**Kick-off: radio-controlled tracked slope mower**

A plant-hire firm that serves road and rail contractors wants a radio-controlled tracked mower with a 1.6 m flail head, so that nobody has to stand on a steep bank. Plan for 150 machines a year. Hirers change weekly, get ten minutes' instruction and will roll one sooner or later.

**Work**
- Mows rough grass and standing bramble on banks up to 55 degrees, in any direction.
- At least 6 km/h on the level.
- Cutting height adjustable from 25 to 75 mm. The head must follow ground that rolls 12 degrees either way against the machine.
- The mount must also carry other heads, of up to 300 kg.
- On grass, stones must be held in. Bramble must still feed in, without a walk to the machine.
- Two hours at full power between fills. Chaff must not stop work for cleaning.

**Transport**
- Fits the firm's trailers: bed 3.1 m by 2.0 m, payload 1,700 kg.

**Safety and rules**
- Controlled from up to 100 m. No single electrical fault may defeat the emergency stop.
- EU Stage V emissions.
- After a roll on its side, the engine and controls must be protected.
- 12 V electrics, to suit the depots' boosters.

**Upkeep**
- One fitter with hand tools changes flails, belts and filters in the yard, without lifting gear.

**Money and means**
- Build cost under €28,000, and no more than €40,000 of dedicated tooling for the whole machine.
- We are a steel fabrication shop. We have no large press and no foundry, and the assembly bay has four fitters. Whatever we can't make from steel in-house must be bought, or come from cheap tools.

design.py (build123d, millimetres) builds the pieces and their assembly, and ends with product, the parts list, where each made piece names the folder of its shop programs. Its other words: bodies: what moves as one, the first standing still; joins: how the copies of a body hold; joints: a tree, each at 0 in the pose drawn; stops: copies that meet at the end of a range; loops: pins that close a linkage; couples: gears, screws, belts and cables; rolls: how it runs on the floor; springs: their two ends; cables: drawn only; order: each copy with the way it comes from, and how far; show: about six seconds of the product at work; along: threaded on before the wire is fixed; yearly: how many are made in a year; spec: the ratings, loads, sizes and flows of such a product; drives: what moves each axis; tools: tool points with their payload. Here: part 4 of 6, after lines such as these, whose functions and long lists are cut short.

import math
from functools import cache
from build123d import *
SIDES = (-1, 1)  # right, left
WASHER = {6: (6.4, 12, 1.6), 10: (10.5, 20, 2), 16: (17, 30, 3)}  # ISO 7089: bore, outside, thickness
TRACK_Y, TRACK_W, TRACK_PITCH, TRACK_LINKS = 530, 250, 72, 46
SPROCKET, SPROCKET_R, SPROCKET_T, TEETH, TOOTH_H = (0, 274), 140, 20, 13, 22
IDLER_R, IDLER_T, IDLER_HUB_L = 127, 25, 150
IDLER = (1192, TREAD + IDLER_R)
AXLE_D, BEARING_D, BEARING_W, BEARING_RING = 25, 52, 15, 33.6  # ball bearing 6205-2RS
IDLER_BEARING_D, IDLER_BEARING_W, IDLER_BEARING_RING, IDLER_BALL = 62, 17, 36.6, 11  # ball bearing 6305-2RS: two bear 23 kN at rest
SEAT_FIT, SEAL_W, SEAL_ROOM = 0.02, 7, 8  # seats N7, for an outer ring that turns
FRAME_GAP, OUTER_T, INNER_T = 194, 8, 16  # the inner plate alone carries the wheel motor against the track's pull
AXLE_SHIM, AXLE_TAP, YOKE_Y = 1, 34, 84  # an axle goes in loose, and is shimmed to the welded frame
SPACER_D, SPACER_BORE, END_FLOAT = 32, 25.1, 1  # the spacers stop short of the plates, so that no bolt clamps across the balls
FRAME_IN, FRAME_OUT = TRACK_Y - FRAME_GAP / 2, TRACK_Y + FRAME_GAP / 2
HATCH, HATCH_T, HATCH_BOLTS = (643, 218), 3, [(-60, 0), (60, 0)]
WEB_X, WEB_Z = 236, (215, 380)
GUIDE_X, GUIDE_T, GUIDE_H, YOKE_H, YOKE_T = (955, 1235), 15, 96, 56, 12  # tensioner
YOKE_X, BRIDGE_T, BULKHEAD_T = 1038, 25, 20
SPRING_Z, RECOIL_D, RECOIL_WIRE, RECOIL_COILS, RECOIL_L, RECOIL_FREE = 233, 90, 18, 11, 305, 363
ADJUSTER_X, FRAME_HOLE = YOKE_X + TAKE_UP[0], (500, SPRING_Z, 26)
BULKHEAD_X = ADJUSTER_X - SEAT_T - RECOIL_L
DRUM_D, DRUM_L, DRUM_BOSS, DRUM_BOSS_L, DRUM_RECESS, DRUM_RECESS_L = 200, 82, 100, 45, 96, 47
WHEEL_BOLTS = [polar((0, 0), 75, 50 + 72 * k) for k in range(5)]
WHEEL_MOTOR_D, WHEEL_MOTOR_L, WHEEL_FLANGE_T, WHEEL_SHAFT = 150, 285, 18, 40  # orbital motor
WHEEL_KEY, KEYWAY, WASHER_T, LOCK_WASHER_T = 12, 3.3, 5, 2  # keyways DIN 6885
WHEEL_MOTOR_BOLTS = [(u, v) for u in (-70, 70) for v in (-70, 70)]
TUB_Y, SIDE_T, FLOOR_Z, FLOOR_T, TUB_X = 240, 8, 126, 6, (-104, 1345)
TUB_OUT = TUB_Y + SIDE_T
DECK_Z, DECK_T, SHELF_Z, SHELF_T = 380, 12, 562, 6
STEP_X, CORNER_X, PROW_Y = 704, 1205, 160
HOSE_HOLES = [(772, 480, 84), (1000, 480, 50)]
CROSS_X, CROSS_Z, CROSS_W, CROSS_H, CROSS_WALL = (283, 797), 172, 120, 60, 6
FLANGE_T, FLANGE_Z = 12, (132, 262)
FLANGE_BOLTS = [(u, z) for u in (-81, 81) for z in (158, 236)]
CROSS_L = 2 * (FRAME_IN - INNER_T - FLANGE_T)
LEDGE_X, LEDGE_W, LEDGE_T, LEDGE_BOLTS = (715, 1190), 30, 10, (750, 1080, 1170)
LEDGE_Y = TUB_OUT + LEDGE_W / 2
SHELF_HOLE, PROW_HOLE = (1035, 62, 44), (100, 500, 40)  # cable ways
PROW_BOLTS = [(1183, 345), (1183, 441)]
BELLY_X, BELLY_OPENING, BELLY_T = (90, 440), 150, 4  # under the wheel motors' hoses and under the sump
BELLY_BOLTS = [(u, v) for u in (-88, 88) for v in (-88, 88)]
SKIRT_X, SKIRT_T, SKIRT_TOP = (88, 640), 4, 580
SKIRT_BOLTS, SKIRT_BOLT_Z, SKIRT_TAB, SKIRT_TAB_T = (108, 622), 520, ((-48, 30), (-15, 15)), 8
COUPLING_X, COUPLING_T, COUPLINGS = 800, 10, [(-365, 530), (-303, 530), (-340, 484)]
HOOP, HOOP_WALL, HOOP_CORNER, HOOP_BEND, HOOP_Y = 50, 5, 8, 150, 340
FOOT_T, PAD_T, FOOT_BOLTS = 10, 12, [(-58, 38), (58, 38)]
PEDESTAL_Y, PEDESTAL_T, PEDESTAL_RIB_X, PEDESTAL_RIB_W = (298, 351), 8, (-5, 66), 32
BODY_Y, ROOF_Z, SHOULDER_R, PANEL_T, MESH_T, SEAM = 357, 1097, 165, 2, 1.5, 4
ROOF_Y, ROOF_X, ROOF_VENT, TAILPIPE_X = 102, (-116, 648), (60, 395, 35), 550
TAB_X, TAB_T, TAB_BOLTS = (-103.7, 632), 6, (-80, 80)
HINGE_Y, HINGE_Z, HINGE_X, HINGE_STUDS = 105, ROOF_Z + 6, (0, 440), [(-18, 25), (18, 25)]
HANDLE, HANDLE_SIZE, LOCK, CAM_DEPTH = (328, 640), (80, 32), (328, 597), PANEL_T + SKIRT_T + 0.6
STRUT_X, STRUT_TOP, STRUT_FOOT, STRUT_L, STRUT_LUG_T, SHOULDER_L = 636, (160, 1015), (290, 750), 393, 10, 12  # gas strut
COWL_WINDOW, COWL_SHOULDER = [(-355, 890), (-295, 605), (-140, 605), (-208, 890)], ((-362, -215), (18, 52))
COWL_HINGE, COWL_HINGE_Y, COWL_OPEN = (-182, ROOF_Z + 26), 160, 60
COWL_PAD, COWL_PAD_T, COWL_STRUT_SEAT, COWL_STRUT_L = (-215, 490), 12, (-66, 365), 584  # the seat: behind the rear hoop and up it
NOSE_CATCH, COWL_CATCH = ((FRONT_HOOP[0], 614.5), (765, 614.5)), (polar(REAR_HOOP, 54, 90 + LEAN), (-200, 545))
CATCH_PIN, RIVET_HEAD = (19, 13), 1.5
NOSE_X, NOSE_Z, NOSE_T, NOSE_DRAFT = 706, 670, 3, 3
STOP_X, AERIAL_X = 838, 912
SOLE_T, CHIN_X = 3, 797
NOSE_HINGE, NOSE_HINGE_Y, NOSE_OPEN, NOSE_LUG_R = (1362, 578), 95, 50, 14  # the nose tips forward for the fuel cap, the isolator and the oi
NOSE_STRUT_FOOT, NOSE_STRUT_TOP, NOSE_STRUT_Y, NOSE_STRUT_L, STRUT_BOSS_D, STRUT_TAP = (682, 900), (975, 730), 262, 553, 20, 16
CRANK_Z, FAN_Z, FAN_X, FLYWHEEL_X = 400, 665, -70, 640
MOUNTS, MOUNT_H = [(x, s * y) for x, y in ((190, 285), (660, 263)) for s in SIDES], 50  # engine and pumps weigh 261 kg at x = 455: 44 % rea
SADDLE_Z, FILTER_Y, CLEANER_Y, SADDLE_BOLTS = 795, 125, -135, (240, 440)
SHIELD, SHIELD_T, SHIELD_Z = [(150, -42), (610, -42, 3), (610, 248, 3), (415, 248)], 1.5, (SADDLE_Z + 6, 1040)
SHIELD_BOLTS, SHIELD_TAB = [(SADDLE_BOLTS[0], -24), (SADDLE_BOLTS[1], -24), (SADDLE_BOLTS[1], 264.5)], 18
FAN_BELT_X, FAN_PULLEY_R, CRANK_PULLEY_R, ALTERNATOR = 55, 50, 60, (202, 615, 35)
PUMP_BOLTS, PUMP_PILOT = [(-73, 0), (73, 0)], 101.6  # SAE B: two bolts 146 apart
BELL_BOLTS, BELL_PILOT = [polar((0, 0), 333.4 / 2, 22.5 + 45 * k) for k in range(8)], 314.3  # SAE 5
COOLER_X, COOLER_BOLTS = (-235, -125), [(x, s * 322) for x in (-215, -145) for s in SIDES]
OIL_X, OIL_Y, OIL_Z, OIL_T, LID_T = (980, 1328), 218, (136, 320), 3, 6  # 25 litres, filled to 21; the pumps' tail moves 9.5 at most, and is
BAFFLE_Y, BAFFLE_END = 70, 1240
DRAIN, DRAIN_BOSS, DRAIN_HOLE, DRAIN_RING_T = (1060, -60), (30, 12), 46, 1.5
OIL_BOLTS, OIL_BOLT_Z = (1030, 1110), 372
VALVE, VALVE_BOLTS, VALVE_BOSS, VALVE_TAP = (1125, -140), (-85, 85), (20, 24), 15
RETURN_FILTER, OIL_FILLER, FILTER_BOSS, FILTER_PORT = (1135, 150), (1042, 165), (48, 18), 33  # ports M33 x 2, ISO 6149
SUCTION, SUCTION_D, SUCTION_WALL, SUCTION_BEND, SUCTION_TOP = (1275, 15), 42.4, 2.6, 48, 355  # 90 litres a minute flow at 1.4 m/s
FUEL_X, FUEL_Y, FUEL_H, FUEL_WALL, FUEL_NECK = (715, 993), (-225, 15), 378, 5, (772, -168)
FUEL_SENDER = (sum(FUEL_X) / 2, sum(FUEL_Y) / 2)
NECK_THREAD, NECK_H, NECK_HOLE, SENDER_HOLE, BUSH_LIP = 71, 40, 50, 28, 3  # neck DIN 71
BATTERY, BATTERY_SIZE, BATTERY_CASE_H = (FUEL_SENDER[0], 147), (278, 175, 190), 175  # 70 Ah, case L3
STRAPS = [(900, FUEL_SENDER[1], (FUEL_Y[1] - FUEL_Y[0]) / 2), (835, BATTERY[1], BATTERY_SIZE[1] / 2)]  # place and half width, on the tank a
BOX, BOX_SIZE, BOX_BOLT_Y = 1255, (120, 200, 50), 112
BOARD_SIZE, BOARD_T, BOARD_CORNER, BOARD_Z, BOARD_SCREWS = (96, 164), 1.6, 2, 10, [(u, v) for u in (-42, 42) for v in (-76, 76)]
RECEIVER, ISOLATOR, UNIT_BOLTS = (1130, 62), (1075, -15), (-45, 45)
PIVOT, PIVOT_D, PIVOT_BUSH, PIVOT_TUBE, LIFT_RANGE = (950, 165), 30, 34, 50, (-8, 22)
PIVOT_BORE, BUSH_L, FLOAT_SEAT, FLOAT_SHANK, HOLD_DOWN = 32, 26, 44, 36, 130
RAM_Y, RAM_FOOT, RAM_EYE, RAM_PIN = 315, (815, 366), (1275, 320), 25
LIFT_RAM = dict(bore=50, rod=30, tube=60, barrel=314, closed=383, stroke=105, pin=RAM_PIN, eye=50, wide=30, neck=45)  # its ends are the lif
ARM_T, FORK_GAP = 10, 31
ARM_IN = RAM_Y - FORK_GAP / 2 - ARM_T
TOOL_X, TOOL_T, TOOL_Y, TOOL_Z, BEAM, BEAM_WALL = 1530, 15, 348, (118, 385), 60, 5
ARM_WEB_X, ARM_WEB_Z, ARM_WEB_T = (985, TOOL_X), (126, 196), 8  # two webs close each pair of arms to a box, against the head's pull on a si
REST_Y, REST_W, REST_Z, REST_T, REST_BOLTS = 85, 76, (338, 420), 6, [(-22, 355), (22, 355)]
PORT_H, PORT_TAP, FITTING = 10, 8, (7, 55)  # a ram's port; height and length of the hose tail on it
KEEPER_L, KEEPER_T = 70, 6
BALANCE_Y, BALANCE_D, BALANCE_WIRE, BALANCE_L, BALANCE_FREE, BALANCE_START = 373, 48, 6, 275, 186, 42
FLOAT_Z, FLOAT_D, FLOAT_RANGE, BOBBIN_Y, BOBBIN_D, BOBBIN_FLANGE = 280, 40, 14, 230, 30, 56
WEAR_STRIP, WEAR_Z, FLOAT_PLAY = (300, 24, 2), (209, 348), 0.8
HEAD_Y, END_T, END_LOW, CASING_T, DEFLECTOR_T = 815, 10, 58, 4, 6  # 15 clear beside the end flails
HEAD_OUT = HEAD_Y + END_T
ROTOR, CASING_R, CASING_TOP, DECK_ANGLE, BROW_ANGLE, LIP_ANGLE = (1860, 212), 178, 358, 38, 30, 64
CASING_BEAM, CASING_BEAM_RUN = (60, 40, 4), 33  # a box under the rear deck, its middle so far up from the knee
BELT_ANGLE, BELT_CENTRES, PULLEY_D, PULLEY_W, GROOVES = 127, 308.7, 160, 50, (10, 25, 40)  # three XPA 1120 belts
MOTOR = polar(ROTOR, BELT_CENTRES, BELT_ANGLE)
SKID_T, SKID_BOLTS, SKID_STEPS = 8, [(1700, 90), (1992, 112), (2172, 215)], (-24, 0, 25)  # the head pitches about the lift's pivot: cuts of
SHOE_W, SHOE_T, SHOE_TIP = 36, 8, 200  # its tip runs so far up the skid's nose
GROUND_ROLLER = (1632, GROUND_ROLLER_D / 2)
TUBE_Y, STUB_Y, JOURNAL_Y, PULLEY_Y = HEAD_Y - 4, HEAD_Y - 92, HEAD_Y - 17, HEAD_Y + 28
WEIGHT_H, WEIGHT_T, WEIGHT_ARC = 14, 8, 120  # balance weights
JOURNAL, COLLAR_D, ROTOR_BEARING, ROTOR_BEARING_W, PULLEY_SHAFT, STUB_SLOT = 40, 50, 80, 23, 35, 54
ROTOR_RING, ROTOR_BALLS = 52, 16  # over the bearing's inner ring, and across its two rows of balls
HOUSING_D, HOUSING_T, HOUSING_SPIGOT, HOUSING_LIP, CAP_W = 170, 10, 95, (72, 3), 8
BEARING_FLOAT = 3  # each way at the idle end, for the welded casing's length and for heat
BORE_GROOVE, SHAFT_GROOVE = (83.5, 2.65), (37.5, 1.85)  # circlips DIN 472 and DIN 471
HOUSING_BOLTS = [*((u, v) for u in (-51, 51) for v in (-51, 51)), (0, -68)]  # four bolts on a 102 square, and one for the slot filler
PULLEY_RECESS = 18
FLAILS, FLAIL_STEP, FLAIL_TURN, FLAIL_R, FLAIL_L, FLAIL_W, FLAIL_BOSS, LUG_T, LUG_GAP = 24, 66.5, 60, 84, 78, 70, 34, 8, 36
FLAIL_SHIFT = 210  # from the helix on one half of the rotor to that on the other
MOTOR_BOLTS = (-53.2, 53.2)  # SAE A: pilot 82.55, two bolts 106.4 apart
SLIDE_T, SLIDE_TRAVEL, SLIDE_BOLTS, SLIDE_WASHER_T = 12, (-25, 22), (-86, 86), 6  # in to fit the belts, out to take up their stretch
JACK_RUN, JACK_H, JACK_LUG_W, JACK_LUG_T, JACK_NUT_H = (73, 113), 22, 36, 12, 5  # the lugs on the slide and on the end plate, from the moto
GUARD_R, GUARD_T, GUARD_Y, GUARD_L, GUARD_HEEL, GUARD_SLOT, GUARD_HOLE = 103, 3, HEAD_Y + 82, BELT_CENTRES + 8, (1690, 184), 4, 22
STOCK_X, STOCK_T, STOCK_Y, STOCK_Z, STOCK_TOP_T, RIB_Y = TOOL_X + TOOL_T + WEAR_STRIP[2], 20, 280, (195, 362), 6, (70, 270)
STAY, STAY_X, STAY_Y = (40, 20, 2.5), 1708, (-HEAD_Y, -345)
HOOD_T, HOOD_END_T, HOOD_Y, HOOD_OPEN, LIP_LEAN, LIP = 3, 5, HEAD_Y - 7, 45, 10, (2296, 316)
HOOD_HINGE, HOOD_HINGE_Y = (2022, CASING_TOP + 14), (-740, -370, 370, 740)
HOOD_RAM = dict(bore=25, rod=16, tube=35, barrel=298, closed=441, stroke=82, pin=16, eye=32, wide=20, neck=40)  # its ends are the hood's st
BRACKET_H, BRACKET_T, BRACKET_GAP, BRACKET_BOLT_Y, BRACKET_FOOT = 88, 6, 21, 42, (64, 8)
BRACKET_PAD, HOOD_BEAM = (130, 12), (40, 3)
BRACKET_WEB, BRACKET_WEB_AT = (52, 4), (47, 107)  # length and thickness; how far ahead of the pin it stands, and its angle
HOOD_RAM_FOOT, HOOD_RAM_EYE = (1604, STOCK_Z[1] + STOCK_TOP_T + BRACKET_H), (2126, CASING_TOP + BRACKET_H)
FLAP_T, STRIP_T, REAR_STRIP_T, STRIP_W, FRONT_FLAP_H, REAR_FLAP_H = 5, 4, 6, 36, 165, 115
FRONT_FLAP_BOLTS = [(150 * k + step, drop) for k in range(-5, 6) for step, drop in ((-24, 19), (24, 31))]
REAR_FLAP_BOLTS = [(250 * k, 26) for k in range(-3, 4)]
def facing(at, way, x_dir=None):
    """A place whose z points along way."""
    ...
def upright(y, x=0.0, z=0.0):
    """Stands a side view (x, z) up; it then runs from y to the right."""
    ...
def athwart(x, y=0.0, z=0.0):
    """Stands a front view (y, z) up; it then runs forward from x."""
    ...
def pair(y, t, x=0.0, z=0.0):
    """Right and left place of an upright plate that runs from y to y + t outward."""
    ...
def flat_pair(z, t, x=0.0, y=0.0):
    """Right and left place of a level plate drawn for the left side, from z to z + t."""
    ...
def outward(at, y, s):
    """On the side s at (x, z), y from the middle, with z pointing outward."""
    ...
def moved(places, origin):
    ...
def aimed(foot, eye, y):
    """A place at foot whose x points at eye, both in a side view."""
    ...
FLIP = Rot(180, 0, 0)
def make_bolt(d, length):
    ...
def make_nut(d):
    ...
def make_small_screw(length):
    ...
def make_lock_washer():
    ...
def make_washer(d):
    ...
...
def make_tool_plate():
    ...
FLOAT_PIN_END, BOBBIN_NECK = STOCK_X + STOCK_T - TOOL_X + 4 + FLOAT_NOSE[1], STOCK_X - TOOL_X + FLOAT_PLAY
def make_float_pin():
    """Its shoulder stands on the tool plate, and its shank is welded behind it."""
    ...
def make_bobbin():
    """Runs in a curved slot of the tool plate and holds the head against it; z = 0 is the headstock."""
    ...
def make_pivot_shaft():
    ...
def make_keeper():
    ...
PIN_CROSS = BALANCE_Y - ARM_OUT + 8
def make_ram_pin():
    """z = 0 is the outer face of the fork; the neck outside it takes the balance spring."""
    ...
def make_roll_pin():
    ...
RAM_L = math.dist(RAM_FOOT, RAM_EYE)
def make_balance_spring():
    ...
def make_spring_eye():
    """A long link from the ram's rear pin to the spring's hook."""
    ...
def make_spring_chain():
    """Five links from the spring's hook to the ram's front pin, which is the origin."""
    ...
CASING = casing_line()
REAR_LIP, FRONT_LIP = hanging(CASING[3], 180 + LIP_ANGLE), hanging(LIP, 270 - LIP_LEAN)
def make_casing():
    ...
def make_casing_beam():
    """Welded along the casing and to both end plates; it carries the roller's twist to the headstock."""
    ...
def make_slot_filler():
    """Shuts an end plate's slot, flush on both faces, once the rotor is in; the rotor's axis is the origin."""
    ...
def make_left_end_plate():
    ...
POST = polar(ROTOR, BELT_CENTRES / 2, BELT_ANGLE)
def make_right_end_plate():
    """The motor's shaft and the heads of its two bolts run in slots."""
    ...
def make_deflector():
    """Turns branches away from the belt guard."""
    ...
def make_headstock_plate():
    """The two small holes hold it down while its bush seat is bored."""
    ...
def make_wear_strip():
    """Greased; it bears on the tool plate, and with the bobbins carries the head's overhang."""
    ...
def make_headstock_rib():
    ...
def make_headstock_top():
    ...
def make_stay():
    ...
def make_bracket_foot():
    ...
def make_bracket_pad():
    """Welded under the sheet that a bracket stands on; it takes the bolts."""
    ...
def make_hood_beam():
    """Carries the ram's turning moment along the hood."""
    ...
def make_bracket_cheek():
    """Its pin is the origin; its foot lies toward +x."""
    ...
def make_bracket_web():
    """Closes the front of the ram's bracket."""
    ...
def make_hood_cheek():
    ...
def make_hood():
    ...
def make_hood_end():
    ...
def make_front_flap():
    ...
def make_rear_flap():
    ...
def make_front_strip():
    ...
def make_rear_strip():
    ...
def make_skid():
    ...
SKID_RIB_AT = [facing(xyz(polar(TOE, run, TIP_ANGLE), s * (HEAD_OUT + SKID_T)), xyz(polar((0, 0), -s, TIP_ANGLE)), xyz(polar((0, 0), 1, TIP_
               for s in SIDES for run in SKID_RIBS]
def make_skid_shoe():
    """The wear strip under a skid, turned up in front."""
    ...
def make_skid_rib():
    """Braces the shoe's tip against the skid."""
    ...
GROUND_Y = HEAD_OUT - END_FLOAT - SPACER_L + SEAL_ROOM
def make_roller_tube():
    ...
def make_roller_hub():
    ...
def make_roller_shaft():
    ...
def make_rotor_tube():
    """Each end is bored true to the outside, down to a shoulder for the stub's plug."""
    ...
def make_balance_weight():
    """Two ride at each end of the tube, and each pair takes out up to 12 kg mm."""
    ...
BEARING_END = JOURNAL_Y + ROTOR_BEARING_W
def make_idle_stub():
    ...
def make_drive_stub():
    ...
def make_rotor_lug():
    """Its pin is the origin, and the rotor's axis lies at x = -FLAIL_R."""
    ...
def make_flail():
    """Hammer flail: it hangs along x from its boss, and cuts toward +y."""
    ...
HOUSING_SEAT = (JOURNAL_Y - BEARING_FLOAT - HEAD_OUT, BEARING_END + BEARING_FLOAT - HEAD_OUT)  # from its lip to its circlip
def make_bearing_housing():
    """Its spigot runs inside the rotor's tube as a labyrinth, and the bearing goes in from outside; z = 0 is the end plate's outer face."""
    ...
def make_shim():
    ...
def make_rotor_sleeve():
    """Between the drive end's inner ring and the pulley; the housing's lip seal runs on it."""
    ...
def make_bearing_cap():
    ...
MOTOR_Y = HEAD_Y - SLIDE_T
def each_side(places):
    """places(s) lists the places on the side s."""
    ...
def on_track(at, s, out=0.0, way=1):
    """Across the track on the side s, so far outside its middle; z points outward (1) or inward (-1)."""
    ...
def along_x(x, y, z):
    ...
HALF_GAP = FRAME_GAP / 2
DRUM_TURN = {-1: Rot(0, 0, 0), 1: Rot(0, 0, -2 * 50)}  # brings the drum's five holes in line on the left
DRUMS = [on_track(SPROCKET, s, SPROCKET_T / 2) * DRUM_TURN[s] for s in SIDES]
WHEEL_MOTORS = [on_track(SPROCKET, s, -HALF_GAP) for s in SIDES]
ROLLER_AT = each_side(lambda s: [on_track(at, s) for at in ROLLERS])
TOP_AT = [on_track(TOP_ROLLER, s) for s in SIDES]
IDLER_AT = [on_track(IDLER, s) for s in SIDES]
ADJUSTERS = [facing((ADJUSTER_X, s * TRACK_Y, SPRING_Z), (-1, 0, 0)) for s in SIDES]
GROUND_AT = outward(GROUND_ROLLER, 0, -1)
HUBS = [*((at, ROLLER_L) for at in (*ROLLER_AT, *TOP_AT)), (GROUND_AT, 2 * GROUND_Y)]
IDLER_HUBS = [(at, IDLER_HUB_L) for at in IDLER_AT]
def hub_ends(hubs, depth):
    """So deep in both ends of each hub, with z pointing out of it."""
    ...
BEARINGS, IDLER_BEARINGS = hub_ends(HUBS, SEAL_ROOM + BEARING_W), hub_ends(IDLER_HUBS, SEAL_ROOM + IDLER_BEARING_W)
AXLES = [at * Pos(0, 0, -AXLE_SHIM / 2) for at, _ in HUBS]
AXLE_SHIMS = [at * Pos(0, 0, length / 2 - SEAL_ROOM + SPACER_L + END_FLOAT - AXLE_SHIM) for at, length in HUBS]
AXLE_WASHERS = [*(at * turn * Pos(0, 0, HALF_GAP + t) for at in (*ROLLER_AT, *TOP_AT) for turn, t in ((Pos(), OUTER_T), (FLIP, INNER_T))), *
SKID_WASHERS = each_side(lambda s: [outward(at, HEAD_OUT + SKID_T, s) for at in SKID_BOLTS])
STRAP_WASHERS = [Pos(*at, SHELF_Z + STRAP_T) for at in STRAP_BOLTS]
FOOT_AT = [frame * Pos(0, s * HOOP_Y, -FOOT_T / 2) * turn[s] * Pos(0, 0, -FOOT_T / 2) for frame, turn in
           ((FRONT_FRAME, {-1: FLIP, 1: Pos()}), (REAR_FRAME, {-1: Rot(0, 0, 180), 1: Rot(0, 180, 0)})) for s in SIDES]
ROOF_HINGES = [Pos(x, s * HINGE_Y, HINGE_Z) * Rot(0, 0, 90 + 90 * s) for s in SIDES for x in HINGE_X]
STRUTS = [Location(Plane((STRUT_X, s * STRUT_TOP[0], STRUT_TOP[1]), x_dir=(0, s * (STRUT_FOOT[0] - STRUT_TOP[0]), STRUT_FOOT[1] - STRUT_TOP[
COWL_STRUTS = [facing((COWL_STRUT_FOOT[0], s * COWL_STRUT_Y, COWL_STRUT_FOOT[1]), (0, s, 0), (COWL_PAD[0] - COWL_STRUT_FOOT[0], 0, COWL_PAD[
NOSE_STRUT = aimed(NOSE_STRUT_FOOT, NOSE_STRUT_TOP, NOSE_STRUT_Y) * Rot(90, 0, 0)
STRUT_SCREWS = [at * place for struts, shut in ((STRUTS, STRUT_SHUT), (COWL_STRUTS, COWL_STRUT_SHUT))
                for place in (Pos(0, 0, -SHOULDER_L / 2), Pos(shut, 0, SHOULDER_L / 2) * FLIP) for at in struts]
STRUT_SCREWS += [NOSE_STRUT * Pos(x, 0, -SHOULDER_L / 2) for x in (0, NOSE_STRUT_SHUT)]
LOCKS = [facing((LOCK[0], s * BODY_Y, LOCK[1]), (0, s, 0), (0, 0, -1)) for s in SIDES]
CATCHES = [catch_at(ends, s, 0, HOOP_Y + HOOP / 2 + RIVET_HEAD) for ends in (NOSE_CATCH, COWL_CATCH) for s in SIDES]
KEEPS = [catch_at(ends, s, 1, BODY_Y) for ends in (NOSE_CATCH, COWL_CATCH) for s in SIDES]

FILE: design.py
CRANK = Pos(0, 0, CRANK_Z)
LIFT_RAMS = [aimed(RAM_FOOT, RAM_EYE, s * RAM_Y) for s in SIDES]
BALANCES = [aimed(RAM_FOOT, RAM_EYE, s * BALANCE_Y) for s in SIDES]
RAM_PINS = [outward(at, ARM_OUT, s) for at in (RAM_FOOT, RAM_EYE) for s in SIDES]
KEEPERS = [*(at * Rot(0, 0, 90 * s) for at, s in zip(RAM_PINS, 2 * SIDES)), outward(PIVOT, ARM_OUT, -1)]
HOOD_RAM_AT, HOOD_RAM_L = aimed(HOOD_RAM_FOOT, HOOD_RAM_EYE, 0), math.dist(HOOD_RAM_FOOT, HOOD_RAM_EYE)
RAM_FITTINGS = [at * Pos(x, 0, ram["tube"] / 2 + PORT_H) * Rot(0, 0, turn) for at, ram, turns in ((LIFT_RAMS[0], LIFT_RAM, (15, 165)), (LIFT_RAMS[1], LIFT_RAM, (-15, -165)), (HOOD_RAM_AT, HOOD_RAM, (150, 150)))
                for x, turn in zip((ram["neck"] + 25, ram["barrel"] - 35), turns)]
BRACKETS = [(HOOD_RAM_FOOT[0] + 25, HOOD_RAM_FOOT[1] - BRACKET_H), (HOOD_RAM_EYE[0], CASING_TOP)]
# On each half of the rotor a double helix of opposed pairs makes one whole turn, and leaves neither a force nor a couple. The halves are set against each other, so that the pulls don't bow the tube.
FLAIL_AT = [upright(FLAIL_STEP * (k - (FLAILS - 1) / 2), *ROTOR) * Rot(0, 0, FLAIL_TURN * (k // 2) + 180 * (k % 2) + FLAIL_SHIFT * (2 * k // FLAILS) - 60) * Pos(FLAIL_R, 0, 0)
            for k in range(FLAILS)]
FLAIL_HEAD = [at * (FLIP if k < FLAILS / 2 else Pos()) for k, at in enumerate(FLAIL_AT)]  # the bolts are drawn toward the rotor's middle, so the end flails too are changed in place
ROTOR_ENDS = [outward(ROTOR, 0, s) for s in SIDES]
HOUSINGS = [at * Pos(0, 0, HEAD_OUT) * Rot(0, 0, 90 + 90 * s) for s, at in zip(SIDES, ROTOR_ENDS)]
# The welded rotor, with its flails on, is spun on a balancing machine: the weights are slid round the tube to grade G16, and welded. They are drawn opposed, where they start
WEIGHTS = [at * Pos(-FLAIL_R, 0, 0) * turn * Pos(0, 0, TUBE_Y - FLAIL_STEP * (FLAILS - 1) / 2 - WEIGHT_T - 0.5) * Rot(0, 0, side - WEIGHT_ARC / 2)
           for at, turn in ((FLAIL_AT[0], Pos()), (FLAIL_AT[-1], FLIP)) for side in (90, 270)]
MOTOR_AT = outward(MOTOR, MOTOR_Y, -1) * Rot(0, 0, BELT_ANGLE)
SLIDE_WASHERS = [MOTOR_AT * Pos(0, v, 0) * FLIP for v in SLIDE_BOLTS]
DRAIN_AT = Pos(*DRAIN, OIL_Z[0] + OIL_T - DRAIN_BOSS[1]) * FLIP
PULLEYS = [outward(ROTOR, PULLEY_Y, -1), MOTOR_AT * Pos(0, 0, PULLEY_Y - MOTOR_Y)]
END_WASHERS = [*(at * Pos(0, 0, DRUM_L - DRUM_RECESS_L) for at in DRUMS), *(at * Pos(0, 0, PULLEY_W - PULLEY_RECESS) for at in PULLEYS)]
BOX_AT = Pos(BOX, 0, SHELF_Z)
HINGE_PINS = [*((HOOD_HINGE, y) for y in HOOD_HINGE_Y), *((at, s * y) for at, y in ((COWL_HINGE, COWL_HINGE_Y), (NOSE_HINGE, NOSE_HINGE_Y)) for s in SIDES)]
ABOUT_Z = Rot(0, 180, 0)  # turns a side view end for end


def lug_at(at, y, forward):
    """A hinge lug from y to the left, its foot ahead of the pin or behind it."""
    return upright(y + LUG_T, *at) if forward else upright(y, *at) * ABOUT_Z


# Hexagon bolts ISO 4017, class 10.9: size, length and places. Those without a nut or lock washer go in with medium thread locker.
BOLTS = {
    "Axle bolt": (16, 35, [at * Pos(0, 0, WASHER[16][2]) for at in AXLE_WASHERS[:-2]]),
    "Wheel bolt": (14, 120, [at * Pos(*hole, -SPROCKET_T) * FLIP for at in DRUMS for hole in WHEEL_BOLTS]),
    "Wheel motor bolt": (12, 30, [at * Pos(*hole, WHEEL_FLANGE_T) for at in WHEEL_MOTORS for hole in WHEEL_MOTOR_BOLTS]),
    "Shaft bolt": (12, 25, [at * Pos(0, 0, WASHER_T + LOCK_WASHER_T) for at in END_WASHERS]),
    "Hatch bolt": (8, 12, each_side(lambda s: [on_track(at, s, HALF_GAP + OUTER_T + HATCH_T) for at in moved(HATCH_BOLTS, HATCH)])),

    "Frame bolt": (12, 25, each_side(lambda s: [outward((x + u, z), CROSS_L / 2, s) * FLIP for x in CROSS_X for u, z in FLANGE_BOLTS])),
    "Belly bolt": (6, 10, [Pos(x + u, v, FLOOR_Z - BELLY_T) * FLIP for x in BELLY_X for u, v in BELLY_BOLTS]),
    "Hoop bolt": (12, 25, [frame * Pos(u, s * (HOOP_Y + v), 0) for frame in (FRONT_FRAME, REAR_FRAME) for s in SIDES for u, v in FOOT_BOLTS]),
    "Roof bolt": (6, 10, [Pos(x, y, ROOF_Z) for x in TAB_X for y in TAB_BOLTS]),
    "Catch bolt": (6, 20, [at * Pos(0, 0, 3) for at in CATCHES]),
    "Keep bolt": (6, 14, [at * Pos(0, 0, 3) for at in KEEPS]),
    "Bell bolt": (10, 30, [along_x(PUMP_X, y, CRANK_Z + z) for y, z in BELL_BOLTS]),
    "Pump bolt": (12, 30, [along_x(PUMP_X + 14, y, CRANK_Z + z) for y, z in PUMP_BOLTS]),
    "Can bolt": (10, 20, [Pos(x, y, SADDLE_Z + 6) for y in (FILTER_Y + 100, CLEANER_Y - 95) for x in SADDLE_BOLTS]),
    "Cooler bolt": (10, 16, [Pos(x, y, DECK_Z + 6) for x, y in COOLER_BOLTS]),
    "Tank bolt": (10, 30, each_side(lambda s: [outward((x, OIL_BOLT_Z), TUB_OUT, s) for x in OIL_BOLTS])),
    "Prow bolt": (10, 30, each_side(lambda s: [outward(at, TUB_OUT, s) for at in PROW_BOLTS])),
    "Skirt bolt": (8, 12, each_side(lambda s: [outward((x, SKIRT_BOLT_Z), BODY_Y - PANEL_T, s) for x in SKIRT_BOLTS])),
    "Shield bolt": (8, 12, [Pos(*at, SADDLE_Z + SHIELD_T) for at in SHIELD_BOLTS]),
    "Rest bolt": (10, 20, [facing((TOOL_X - REST_T, s * REST_Y + v, z), (-1, 0, 0)) for s in SIDES for v, z in REST_BOLTS]),
    "Valve bolt": (8, 20, [Pos(VALVE[0] + u, VALVE[1], LID_Z + 10) for u in VALVE_BOLTS]),
    "Shelf bolt": (8, 16, [Pos(x, s * LEDGE_Y, SHELF_Z) for x in LEDGE_BOLTS for s in SIDES]),
    "Strap bolt": (6, 10, [at * Pos(0, 0, WASHER[6][2]) for at in STRAP_WASHERS]),
    "Unit bolt": (6, 10, [Pos(*at, SHELF_Z + 4) for at in (*((BOX, s * BOX_BOLT_Y) for s in SIDES), *((x + u, y) for x, y in (RECEIVER, ISOLATOR) for u in UNIT_BOLTS))]),
    "Keeper bolt": (10, 16, [at * Pos(KEEPER_L, 0, KEEPER_T) for at in KEEPERS]),
    "Float bolt": (16, 45, [facing((STOCK_X - BOBBIN_NECK - 8, s * BOBBIN_Y, FLOAT_Z), (-1, 0, 0)) for s in SIDES]),
    "Bracket bolt": (10, 25, [Pos(x, s * BRACKET_BOLT_Y, z + BRACKET_FOOT[1]) for x, z in BRACKETS for s in SIDES]),
    "Ram bolt": (16, 55, [outward(at, BRACKET_GAP / 2 + BRACKET_T, -1) for at in (HOOD_RAM_FOOT, HOOD_RAM_EYE)]),
    "Hinge bolt": (10, 30, [upright(y - LUG_T - 0.5, *at) for at, y in HINGE_PINS]),
    "Front flap bolt": (8, 25, [FRONT_LIP * Pos(*at, -HOOD_T) * FLIP for at in FRONT_FLAP_BOLTS]),
    "Rear flap bolt": (6, 16, [REAR_LIP * Pos(*at, -CASING_T) * FLIP for at in REAR_FLAP_BOLTS]),
    "Skid bolt": (10, 20, [at * Pos(0, 0, WASHER[10][2]) for at in SKID_WASHERS]),
    "Roller bolt": (16, 35, [at * Pos(0, 0, WASHER[16][2]) for at in AXLE_WASHERS[-2:]]),
    "Housing bolt": (10, 20, [at * Pos(*hole, HOUSING_T) for at in HOUSINGS for hole in HOUSING_BOLTS]),
    "Flail bolt": (12, 70, [at * Pos(0, 0, LUG_GAP / 2 + LUG_T) for at in FLAIL_HEAD]),
    "Motor bolt": (12, 25, [MOTOR_AT * Pos(0, v, SLIDE_T) for v in MOTOR_BOLTS]),
    "Slide bolt": (12, 30, [at * Pos(0, 0, SLIDE_WASHER_T) for at in SLIDE_WASHERS]),
    "Jack bolt": (10, 55, [MOTOR_AT * Pos(JACK_RUN[1] + JACK_LUG_T, 0, -JACK_H) * Rot(0, 90, 0)]),
    "Guard bolt": (10, 20, [outward(POST, GUARD_Y + GUARD_T, -1)]),
}


def behind(name, grip):
    """The places of the nuts on these bolts."""
    return [at * Pos(0, 0, -grip) * FLIP for at in BOLTS[name][2]]


# Nylon-insert nuts ISO 7040: size and places
NUTS = {
    "Wheel nut": (14, behind("Wheel bolt", SPROCKET_T + DRUM_L)),
    "Recoil nut": (20, [facing((BULKHEAD_X - BULKHEAD_T, s * TRACK_Y, SPRING_Z), (-1, 0, 0)) for s in SIDES]),
    "Stud nut": (6, [at * Pos(u, s * v, ROOF_Z - HINGE_Z - PANEL_T) * FLIP for s in (1, -1) for at in ROOF_HINGES for u, v in HINGE_STUDS]),
    "Keep nut": (6, behind("Keep bolt", 3 + PANEL_T)),
    "Mount nut": (12, [Pos(x, y, FOOT_Z + 12) for x, y in MOUNTS]),
    "Tank nut": (10, behind("Tank bolt", SIDE_T + WASHER[10][2] + LID_T)),
    "Prow nut": (10, behind("Prow bolt", SIDE_T + FLOOR_T)),
    "Ram nut": (16, behind("Ram bolt", BRACKET_GAP + 2 * BRACKET_T)),
    "Hinge nut": (10, behind("Hinge bolt", 2 * LUG_T + 0.5)),
    "Flap nut": (8, behind("Front flap bolt", HOOD_T + FLAP_T + STRIP_T)),
    "Flail nut": (12, behind("Flail bolt", LUG_GAP + 2 * LUG_T)),
}


def copies(piece, places):
    return [place * piece for place in places]


def bolts(name):
    return copies(make_bolt(*BOLTS[name][:2]), BOLTS[name][2])


def nuts(name):
    return copies(make_nut(NUTS[name][0]), NUTS[name][1])


if __name__ == "__main__":
    assembly = Compound(children=[
        *copies(make_side_plate(), pair(TUB_Y, SIDE_T)),  # Side plate
        Location() * make_floor(),  # Floor-1
        *copies(make_belly_cover(), [Pos(x, 0, FLOOR_Z - BELLY_T) for x in BELLY_X]),  # Belly cover
        Location() * make_prow(),  # Prow-1
        *copies(make_deck(), flat_pair(DECK_Z - DECK_T, DECK_T)),  # Deck
        *copies(make_cross_member(), [upright(0, x, CROSS_Z) for x in CROSS_X]),  # Cross member
        *copies(make_cross_flange(), [at for x in CROSS_X for at in pair(CROSS_L / 2, FLANGE_T, x)]),  # Cross flange
        *copies(make_ram_lug(), [*pair(ARM_IN, ARM_T), *pair(ARM_OUT - ARM_T, ARM_T)]),  # Ram lug
        upright(ARM_IN - 2.5, *PIVOT) * make_pivot_tube(),  # Pivot tube-1
        *copies(make_ledge(), flat_pair(SHELF_Z - SHELF_T - LEDGE_T, LEDGE_T, y=LEDGE_Y)),  # Ledge
        *copies(make_skirt(), pair(BODY_Y - PANEL_T - SKIRT_T, SKIRT_T)),  # Skirt
        *copies(make_skirt_tab(), [at for x in SKIRT_BOLTS for at in pair(BODY_Y - PANEL_T - SKIRT_T - SKIRT_TAB_T, SKIRT_TAB_T, x, SKIRT_BOLT_Z)]),  # Skirt tab
        *copies(make_gusset(), [athwart(STEP_X + 2 + FLOOR_T) * ABOUT_Z, athwart(STEP_X + 2)]),  # Gusset
        *copies(make_pedestal(), [at for y in PEDESTAL_Y for at in pair(y, PEDESTAL_T)]),  # Pedestal
        *copies(make_short_pedestal_rib(), [athwart(PEDESTAL_RIB_X[0] + FLOOR_T) * ABOUT_Z, athwart(PEDESTAL_RIB_X[0])]),  # Short pedestal rib
        *copies(make_long_pedestal_rib(), [athwart(PEDESTAL_RIB_X[1] + FLOOR_T) * ABOUT_Z, athwart(PEDESTAL_RIB_X[1])]),  # Long pedestal rib
        *copies(make_hoop_pad(), [REAR_FRAME * at for at in flat_pair(-FOOT_T - PAD_T, PAD_T, y=HOOP_Y)]),  # Hoop pad
        athwart(COUPLING_X - COUPLING_T) * make_coupling_plate(),  # Coupling plate-1
        Pos(0, 0, SHELF_Z - SHELF_T) * make_shelf(),  # Shelf-1
        outward(HOSE_HOLES[0], TUB_Y, -1) * make_large_grommet(),  # Large grommet-1
        *copies(make_side_grommet(), [outward(HOSE_HOLES[1], TUB_Y, s) for s in SIDES]),  # Side grommet
        facing((TUB_X[1] - FLOOR_T, *PROW_HOLE[:2]), (1, 0, 0)) * make_prow_grommet(),  # Prow grommet-1
        Pos(*SHELF_HOLE[:2], SHELF_Z - SHELF_T) * make_shelf_grommet(),  # Shelf grommet-1
        *copies(make_stop_bar(), [athwart(x, y, SHELF_Z) for _, y, _ in STRAPS for x in (FUEL_X[0] - SHELF_T, FUEL_X[1])]),  # Stop bar
        *copies(make_shelf_lug(), [upright(s * NOSE_HINGE_Y - 0.5) for s in SIDES]),  # Shelf lug

        *copies(make_track(), [upright(s * TRACK_Y) for s in SIDES]),  # Track
        *copies(make_outer_plate(), pair(FRAME_OUT, OUTER_T)),  # Outer plate
        *copies(make_inner_plate(), pair(FRAME_IN - INNER_T, INNER_T)),  # Inner plate
        *copies(make_frame_roof(), [Pos(0, s * TRACK_Y, 0) for s in SIDES]),  # Frame roof
        *copies(make_frame_web(), [athwart(WEB_X, s * TRACK_Y) for s in SIDES]),  # Frame web
        *copies(make_bulkhead(), [athwart(BULKHEAD_X - BULKHEAD_T, s * TRACK_Y) for s in SIDES]),  # Bulkhead
        *copies(make_guide(), [at for y in (FRAME_IN, FRAME_OUT - GUIDE_T) for at in pair(y, GUIDE_T, z=IDLER[1])]),  # Guide
        *copies(make_hatch(), pair(FRAME_OUT + OUTER_T, HATCH_T, *HATCH)),  # Hatch
        *copies(make_wheel_motor(), WHEEL_MOTORS),  # Wheel motor
        *copies(make_wheel_shaft(), [at * DRUM_TURN[s] for s, at in zip(SIDES, WHEEL_MOTORS)]),  # Wheel motor shaft
        *copies(make_sprocket(), pair(TRACK_Y - SPROCKET_T / 2, SPROCKET_T, *SPROCKET)),  # Sprocket
        *copies(make_drum(), DRUMS),  # Drum
        *copies(make_end_washer(), END_WASHERS),  # End washer
        *copies(make_lock_washer(), [at * Pos(0, 0, WASHER_T) for at in END_WASHERS]),  # Lock washer
        *copies(make_track_roller(), ROLLER_AT),  # Track roller
        *copies(make_top_roller(), TOP_AT),  # Top roller
        *copies(make_roller_axle(), AXLES[:-1]),  # Roller axle
        *copies(make_axle_shim(), AXLE_SHIMS),  # Axle shim
        *copies(make_washer(16), AXLE_WASHERS),  # Axle washer
        *copies(make_inner_ring(AXLE_D, BEARING_RING, BEARING_W), BEARINGS),  # Bearing inner ring
        *copies(make_outer_ring(BEARING_RING, BEARING_D, BEARING_W), BEARINGS),  # Bearing outer ring
        *copies(make_lip_seal(SPACER_D, BEARING_D, SEAL_W), hub_ends(HUBS, SEAL_W)),  # Seal
        *copies(make_spacer(), hub_ends(HUBS, SEAL_ROOM)),  # Spacer
        *copies(make_inner_ring(AXLE_D, IDLER_BEARING_RING, IDLER_BEARING_W, IDLER_BALL), IDLER_BEARINGS),  # Idler bearing inner ring
        *copies(make_outer_ring(IDLER_BEARING_RING, IDLER_BEARING_D, IDLER_BEARING_W, IDLER_BALL), IDLER_BEARINGS),  # Idler bearing outer ring
        *copies(make_lip_seal(SPACER_D, IDLER_BEARING_D, SEAL_W), hub_ends(IDLER_HUBS, SEAL_W)),  # Idler seal
        *copies(make_idler_spacer(), hub_ends(IDLER_HUBS, SEAL_ROOM)),  # Idler spacer
        *copies(make_idler_hub(), IDLER_AT),  # Idler hub
        *copies(make_idler_disc(), [at * Pos(0, 0, -IDLER_T / 2) for at in IDLER_AT]),  # Idler disc
        *copies(make_idler_axle(), IDLER_AT),  # Idler axle
        *copies(make_yoke_leg(), [at for y in (TRACK_Y - YOKE_Y - YOKE_T, TRACK_Y + YOKE_Y) for at in pair(y, YOKE_T, z=IDLER[1])]),  # Yoke leg
        *copies(make_yoke_bridge(), [athwart(YOKE_X, s * TRACK_Y) for s in SIDES]),  # Yoke bridge
        *copies(make_set_screw(), [along_x(IDLER[0] + AXLE_D / 2 + 20, s * (TRACK_Y + v * (YOKE_Y + YOKE_T / 2)), IDLER[1]) for v in SIDES for s in SIDES]),  # Set screw
        *copies(make_adjuster(), ADJUSTERS),  # Adjuster barrel
        *copies(make_adjuster_ram(), ADJUSTERS),  # Adjuster ram
        *copies(make_frame_grommet(), [outward(FRAME_HOLE, FRAME_IN - INNER_T, s) for s in SIDES]),  # Frame grommet
        *copies(make_spring_boss(), [along_x(BULKHEAD_X - BULKHEAD_T, s * TRACK_Y, SPRING_Z) for s in SIDES]),  # Spring boss
        *copies(make_recoil_spring(), [along_x(BULKHEAD_X, s * TRACK_Y, SPRING_Z) for s in SIDES]),  # Recoil spring

        FRONT_FRAME * make_front_hoop(),  # Front hoop-1
        REAR_FRAME * make_rear_hoop(),  # Rear hoop-1
        *copies(make_hoop_foot(), FOOT_AT),  # Hoop foot
        *copies(make_roof_tab(), [Pos(x, 0, ROOF_Z - PANEL_T - TAB_T) for x in TAB_X]),  # Roof tab
        Location() * make_roof(),  # Roof-1
        Pos(0, 0, ROOF_Z - PANEL_T - MESH_T) * make_roof_screen(),  # Roof screen-1
        Pos(TAILPIPE_X, 0, ROOF_Z) * make_exhaust_hood(),  # Exhaust hood-1
        Location() * make_right_door(),  # Right door-1
        Location() * make_left_door(),  # Left door-1
        *copies(make_door_screen(), pair(BODY_Y - PANEL_T - MESH_T, MESH_T)),  # Door screen
        *copies(make_door_lug(), [athwart(STRUT_X - SHOULDER_L / 2) * ABOUT_Z, athwart(STRUT_X - SHOULDER_L / 2 - STRUT_LUG_T)]),  # Door lug
        *copies(make_strut_lug(), [athwart(STRUT_X + SHOULDER_L / 2 + STRUT_LUG_T) * ABOUT_Z, athwart(STRUT_X + SHOULDER_L / 2)]),  # Strut lug
        *copies(make_strut_tube(STRUT_SHUT, STRUT_L), STRUTS),  # Gas strut tube
        *copies(make_strut_rod(STRUT_SHUT), STRUTS),  # Gas strut rod
        *copies(make_strut_tube(COWL_STRUT_SHUT, COWL_STRUT_L), COWL_STRUTS),  # Cowl strut tube
        *copies(make_strut_rod(COWL_STRUT_SHUT), COWL_STRUTS),  # Cowl strut rod
        *copies(make_cowl_pad(), pair(COWL_STRUT_Y + SHOULDER_L / 2, COWL_PAD_T, *COWL_PAD)),  # Cowl pad
        *copies(make_cowl_strut_lug(), [REAR_FRAME * at for at in pair(COWL_STRUT_Y - SHOULDER_L / 2 - STRUT_LUG_T, STRUT_LUG_T)]),  # Cowl strut lug
        *copies(make_shoulder_screw(), STRUT_SCREWS),  # Shoulder screw
        *copies(make_hinge_leaf(True), ROOF_HINGES),  # Hinge roof leaf
        *copies(make_hinge_leaf(False), ROOF_HINGES),  # Hinge door leaf
        *copies(make_handle(), [outward(HANDLE, BODY_Y, s) for s in SIDES]),  # Handle
        *copies(make_lock_barrel(), LOCKS),  # Lock barrel
        *copies(make_lock_plug(), LOCKS),  # Lock plug
        *copies(make_lock_nut(), [at * Pos(0, 0, -PANEL_T - 3) for at in LOCKS]),  # Lock ring
        *copies(make_lock_cam(), [at * Pos(0, 0, -CAM_DEPTH - 3) for at in LOCKS]),  # Lock cam
        Location() * make_cowl(),  # Cowl-1
        Location() * make_cowl_back(),  # Cowl back-1
        BACK_FRAME * Pos(0, 0, PANEL_T) * make_back_screen(),  # Back screen-1
        *copies(make_cowl_screen(), pair(BODY_Y - PANEL_T - MESH_T, MESH_T)),  # Cowl screen
        Pos(0, 0, ROOF_Z - PANEL_T - MESH_T) * Rot(0, 0, -90) * make_top_screen(),  # Top screen-1
        *copies(make_shoulder_screen(), [Pos(sum(COWL_SHOULDER[0]) / 2, s * SHOULDER_AT[0], SHOULDER_AT[1]) * Rot(0, 0, 90 + 90 * s) * Rot(84 - COWL_SHOULDER[1][1], 0, 0) for s in SIDES]),  # Shoulder screen
        *copies(make_cowl_lug(), [lug_at(COWL_HINGE, s * COWL_HINGE_Y, False) for s in SIDES]),  # Cowl lug
        *copies(make_hinge_lug(), [*(lug_at(HOOD_HINGE, y, False) for y in HOOD_HINGE_Y), *(lug_at(at, y - LUG_T - 0.5, True) for at, y in HINGE_PINS[:4])]),  # Hinge lug
        *copies(make_hoop_lug(), [upright(s * COWL_HINGE_Y - 0.5) for s in SIDES]),  # Hoop lug
        *copies(make_rivet_nut(), [at * Pos(0, 0, -RIVET_HEAD) for at in CATCHES]),  # Rivet nut
        *copies(make_catch_base(), CATCHES),  # Catch base
        *copies(make_catch(NOSE_CATCH), CATCHES[:2]),  # Nose catch
        *copies(make_catch(COWL_CATCH), CATCHES[2:]),  # Cowl catch
        *copies(make_catch_keep(), KEEPS),  # Catch keep
        Location() * make_nose(),  # Nose-1
        Location() * make_light_band(),  # Light band-1
        Location() * make_lamp(-1),  # Right lamp-1
        Location() * make_lamp(1),  # Left lamp-1
        Location() * make_nose_rim(),  # Nose rim-1
        Pos(0, 0, NOSE_Z - SOLE_T) * make_nose_sole(),  # Nose sole-1
        Location() * make_chin(),  # Chin-1
        *copies(make_nose_cheek(), [Pos(0, 0, CHEEK_Z), Pos(0, 0, CHEEK_Z) * FLIP]),  # Nose cheek
        *copies(make_nose_lug(), [upright(s * NOSE_HINGE_Y + LUG_T) for s in SIDES]),  # Nose lug
        upright(NOSE_STRUT_Y + SHOULDER_L / 2 + STRUT_LUG_T) * make_nose_strut_lug(),  # Nose strut lug-1
        outward(NOSE_STRUT_FOOT, NOSE_STRUT_Y + SHOULDER_L / 2, 1) * make_strut_boss(),  # Strut boss-1
        NOSE_STRUT * make_strut_tube(NOSE_STRUT_SHUT, NOSE_STRUT_L),  # Nose strut tube-1
        NOSE_STRUT * make_strut_rod(NOSE_STRUT_SHUT),  # Nose strut rod-1
        on_nose(STOP_X) * make_stop_body(),  # Stop button body-1
        on_nose(STOP_X) * make_stop_head(),  # Stop button head-1
        on_nose(STOP_X) * make_stop_contacts(),  # Stop button contacts-1
        on_nose(AERIAL_X) * make_aerial(),  # Aerial-1
        on_nose(AERIAL_X) * Pos(0, 0, -NOSE_T - 5) * make_aerial_nut(),  # Aerial nut-1

        CRANK * make_engine(),  # Engine-1
        along_x(0, 0, CRANK_Z) * make_crankshaft(),  # Crankshaft-1
        along_x(0, 0, FAN_Z) * make_fan(),  # Fan-1
        along_x(0, *ALTERNATOR[:2]) * make_alternator_pulley(),  # Alternator pulley-1
        athwart(FAN_BELT_X) * make_belt(FAN_WHEELS, 12.7, 10),  # Fan belt-1
        *copies(make_mount(), [Pos(x, y, DECK_Z) for x, y in MOUNTS]),  # Engine mount
        athwart(FLYWHEEL_X, 0, CRANK_Z) * make_bell_plate(),  # Bell plate-1
        Pos(PUMP_X, 0, CRANK_Z) * make_pumps(),  # Pumps-1
        along_x(PUMP_X, 0, CRANK_Z) * make_pump_shaft(),  # Pump shaft-1
        Pos(0, FILTER_Y, SADDLE_Z) * make_exhaust_filter(),  # Exhaust filter-1
        Pos(0, CLEANER_Y, SADDLE_Z) * make_air_cleaner(),  # Air cleaner-1
        Location() * make_heat_shield(),  # Heat shield-1
        Location() * make_cooler(),  # Cooler-1

        Location() * make_oil_trough(),  # Oil trough-1
        Location() * make_oil_tank_wall(),  # Oil tank wall-1
        upright(BAFFLE_Y + OIL_T) * make_oil_baffle(),  # Oil baffle-1
        DRAIN_AT * FLIP * make_drain_boss(),  # Drain boss-1
        DRAIN_AT * make_drain_ring(),  # Drain ring-1
        DRAIN_AT * Pos(0, 0, DRAIN_RING_T) * make_screw_plug(),  # Drain plug-1
        *copies(make_washer(10), [at * Pos(0, 0, -SIDE_T - WASHER[10][2]) for at in BOLTS["Tank bolt"][2]]),  # Tank packer
        Location() * make_oil_tank_lid(),  # Oil tank lid-1
        *copies(make_valve_boss(), [Pos(VALVE[0] + u, VALVE[1], LID_Z - VALVE_BOSS[1]) for u in VALVE_BOLTS]),  # Valve boss
        *copies(make_filter_boss(), [Pos(*at, LID_Z - FILTER_BOSS[1]) for at in (RETURN_FILTER, OIL_FILLER)]),  # Filter boss
        Pos(*OIL_FILLER, LID_Z) * make_oil_filler(),  # Oil filler-1
        Pos(*VALVE, LID_Z) * make_valve_block(),  # Valve block-1
        Pos(*RETURN_FILTER, LID_Z) * make_return_filter(),  # Return filter-1
        Pos(*SUCTION, LID_Z) * make_suction_pipe(),  # Suction pipe-1
        *copies(make_coupling(), [along_x(COUPLING_X, y, z) for y, z in COUPLINGS]),  # Coupling
        Pos(0, 0, SHELF_Z) * make_fuel_tank(),  # Fuel tank-1
        Pos(*FUEL_NECK, SHELF_Z + FUEL_H) * make_filler_neck(),  # Filler neck-1
        Pos(*FUEL_NECK, SHELF_Z + FUEL_H + NECK_H) * make_fuel_cap(),  # Fuel cap-1
        Pos(*FUEL_SENDER, SHELF_Z + FUEL_H) * make_sender_bush(),  # Sender bush-1
        Pos(*FUEL_SENDER, SHELF_Z + FUEL_H + BUSH_LIP) * make_fuel_sender(),  # Fuel sender-1
        Pos(*STRAPS[0][:2], SHELF_Z) * make_tank_strap(),  # Tank strap-1
        Pos(*BATTERY, SHELF_Z) * make_battery(),  # Battery-1
        Pos(*STRAPS[1][:2], SHELF_Z) * make_battery_strap(),  # Battery strap-1
        Pos(*STRAPS[1][:2], SHELF_Z + BATTERY_CASE_H) * make_battery_pad(),  # Battery pad-1
        *copies(make_washer(6), STRAP_WASHERS),  # Strap washer
        BOX_AT * make_control_box(),  # Control box-1
        BOX_AT * Pos(0, 0, BOX_SIZE[2]) * make_control_lid(),  # Control box lid-1
        BOX_AT * Pos(0, 0, BOARD_Z) * make_controller_board(),  # Controller board-1
        *copies(make_small_screw(8), [BOX_AT * Pos(*at, BOARD_Z + BOARD_T) for at in BOARD_SCREWS]),  # Board screw
        *copies(make_small_screw(12), [BOX_AT * Pos(*at, BOX_SIZE[2] + 4) for at in LID_SCREWS]),  # Lid screw
        Pos(*RECEIVER, SHELF_Z) * make_sealed_unit(95, 12),  # Receiver-1
        Pos(*ISOLATOR, SHELF_Z) * make_sealed_unit(60, 32),  # Isolator-1

        *copies(make_lift_arm(), [*pair(ARM_IN, ARM_T), *pair(ARM_OUT - ARM_T, ARM_T)]),  # Lift arm
        *copies(make_arm_web(), [Pos(0, s * RAM_Y, z) for z in ARM_WEB_Z for s in SIDES]),  # Arm web
        *copies(make_hose_rest(), [athwart(TOOL_X - REST_T, s * REST_Y) for s in SIDES]),  # Hose rest
        upright(0, TOOL_X - BEAM / 2, TOOL_Z[0] + 7 + BEAM / 2) * make_lift_beam(),  # Lift beam-1
        athwart(TOOL_X) * make_tool_plate(),  # Tool plate-1
        along_x(TOOL_X, 0, FLOAT_Z) * make_float_pin(),  # Float pin-1
        upright(ARM_OUT + 4, *PIVOT) * make_pivot_shaft(),  # Pivot shaft-1
        *copies(make_keeper(), KEEPERS),  # Keeper
        *copies(make_bush(PIVOT_D, PIVOT_BUSH, BUSH_L, 42), [outward(PIVOT, ARM_IN - 2.5, s) for s in SIDES]),  # Pivot bush
        *copies(make_ram_barrel(**LIFT_RAM), LIFT_RAMS),  # Lift ram barrel
        *copies(make_ram_rod(**LIFT_RAM), [at * Pos(RAM_L - LIFT_RAM["closed"], 0, 0) for at in LIFT_RAMS]),  # Lift ram rod
        *copies(make_ram_fitting(), RAM_FITTINGS),  # Ram fitting
        *copies(make_ram_pin(), RAM_PINS),  # Ram pin
        *copies(make_roll_pin(), [at * Pos(0, 0, PIN_CROSS) * Rot(90, 0, 0) for at in RAM_PINS]),  # Roll pin
        *copies(make_balance_spring(), [at * Pos(BALANCE_START, 0, 0) * Rot(90, 90, 0) for at in BALANCES]),  # Balance spring
        *copies(make_spring_eye(), BALANCES),  # Spring eye
        *copies(make_spring_chain(), [at * Pos(RAM_L, 0, 0) for at in BALANCES]),  # Spring chain

        Location() * make_casing(),  # Casing-1
        upright(0, *CASING[3][:2]) * Rot(0, 0, DECK_ANGLE) * Pos(CASING_BEAM_RUN, -CASING_T - CASING_BEAM[1] / 2) * make_casing_beam(),  # Casing beam-1
        upright(-HEAD_Y) * make_right_end_plate(),  # Right end plate-1
        upright(HEAD_OUT) * make_left_end_plate(),  # Left end plate-1
        *copies(make_slot_filler(), pair(HEAD_Y, END_T, *ROTOR)),  # Slot filler
        Location() * make_deflector(),  # Deflector-1
        athwart(STOCK_X) * make_headstock_plate(),  # Headstock plate-1
        *copies(make_headstock_rib(), [at for y in RIB_Y for at in pair(y, ARM_T)]),  # Headstock rib
        Pos(0, 0, STOCK_Z[1]) * make_headstock_top(),  # Headstock top-1
        upright(sum(STAY_Y) / 2, STAY_X, STOCK_Z[1] - STAY[1] / 2) * make_stay(),  # Stay-1
        facing((STOCK_X, 0, FLOAT_Z), (-1, 0, 0)) * make_bush(FLOAT_D, FLOAT_SEAT, BUSH_L, 53),  # Float bush-1
        *copies(make_wear_strip(), [athwart(TOOL_X + TOOL_T, 0, z) for z in WEAR_Z]),  # Wear strip
        *copies(make_bobbin(), [facing((STOCK_X, s * BOBBIN_Y, FLOAT_Z), (-1, 0, 0)) for s in SIDES]),  # Bobbin
        *copies(make_bracket_foot(), [Pos(x, 0, z) for x, z in BRACKETS]),  # Bracket foot
        *copies(make_bracket_pad(), [Pos(x, 0, z - t - BRACKET_PAD[1]) for (x, z), t in zip(BRACKETS, (STOCK_TOP_T, HOOD_T))]),  # Bracket pad
        *copies(make_bracket_cheek(), pair(BRACKET_GAP / 2, BRACKET_T, *HOOD_RAM_FOOT)),  # Bracket cheek
        Pos(HOOD_RAM_FOOT[0] + BRACKET_WEB_AT[0], 0, BRACKETS[0][1] + BRACKET_FOOT[1]) * Rot(0, 0, 180) * Rot(0, BRACKET_WEB_AT[1] - 180, 0) * make_bracket_web(),  # Bracket web-1
        *copies(make_hood_cheek(), pair(BRACKET_GAP / 2, BRACKET_T, *HOOD_RAM_EYE)),  # Hood cheek
        HOOD_RAM_AT * make_ram_barrel(**HOOD_RAM),  # Hood ram barrel-1
        HOOD_RAM_AT * Pos(HOOD_RAM_L - HOOD_RAM["closed"], 0, 0) * make_ram_rod(**HOOD_RAM),  # Hood ram rod-1
        Location() * make_hood(),  # Hood-1
        upright(0, BRACKETS[1][0] - (BRACKET_FOOT[0] + HOOD_BEAM[0]) / 2, CASING_TOP - HOOD_T - HOOD_BEAM[0] / 2) * make_hood_beam(),  # Hood beam-1
        *copies(make_hood_end(), pair(HOOD_Y, HOOD_END_T)),  # Hood end
        FRONT_LIP * make_front_flap(),  # Front flap-1
        FRONT_LIP * Pos(0, 0, FLAP_T) * make_front_strip(),  # Front strip-1
        REAR_LIP * make_rear_flap(),  # Rear flap-1
        REAR_LIP * Pos(0, 0, FLAP_T) * make_rear_strip(),  # Rear strip-1
        *copies(make_skid(), pair(HEAD_OUT, SKID_T)),  # Skid
        *copies(make_skid_shoe(), pair(HEAD_OUT, SHOE_W)),  # Skid shoe
        *copies(make_skid_rib(), SKID_RIB_AT),  # Skid rib
        *copies(make_washer(10), SKID_WASHERS),  # Skid washer
        GROUND_AT * Pos(0, 0, 8 - GROUND_Y) * make_roller_tube(),  # Roller tube-1
        *copies(make_roller_hub(), [outward(GROUND_ROLLER, GROUND_Y, s) for s in SIDES]),  # Roller hub
        AXLES[-1] * make_roller_shaft(),  # Roller shaft-1
        ROTOR_ENDS[0] * make_rotor_tube(),  # Rotor tube-1
        *copies(make_balance_weight(), WEIGHTS),  # Balance weight
        ROTOR_ENDS[0] * make_drive_stub(),  # Drive stub-1
        ROTOR_ENDS[1] * make_idle_stub(),  # Idle stub-1
        *copies(make_rotor_lug(), [at * Pos(0, 0, z) for at in FLAIL_AT for z in (LUG_GAP / 2, -LUG_GAP / 2 - LUG_T)]),  # Rotor lug
        *copies(make_flail(), FLAIL_AT),  # Flail
        *copies(make_bearing_housing(), HOUSINGS),  # Bearing housing
        *copies(make_shim(), [ROTOR_ENDS[0] * Pos(0, 0, y) for y in (JOURNAL_Y - BEARING_FLOAT, BEARING_END)]),  # Shim
        *copies(make_circlip(BORE_GROOVE[0], 71, 2.5, 10), [at * Pos(0, 0, HOUSING_SEAT[1]) for at in HOUSINGS]),  # Bore circlip
        ROTOR_ENDS[1] * Pos(0, 0, BEARING_END) * make_circlip(46.3, SHAFT_GROOVE[0], 1.75, 5),  # Shaft circlip-1
        ROTOR_ENDS[0] * Pos(0, 0, BEARING_END) * make_rotor_sleeve(),  # Rotor sleeve-1
        HOUSINGS[0] * Pos(0, 0, HOUSING_T - CAP_W) * make_lip_seal(COLLAR_D, ROTOR_BEARING + 0.2, CAP_W),  # Rotor seal-1
        HOUSINGS[1] * Pos(0, 0, HOUSING_T - CAP_W) * make_bearing_cap(),  # Bearing cap-1
        *copies(make_inner_ring(JOURNAL, ROTOR_RING, ROTOR_BEARING_W, ROTOR_BALLS), [at * Pos(0, 0, JOURNAL_Y) for at in ROTOR_ENDS]),  # Rotor bearing inner ring
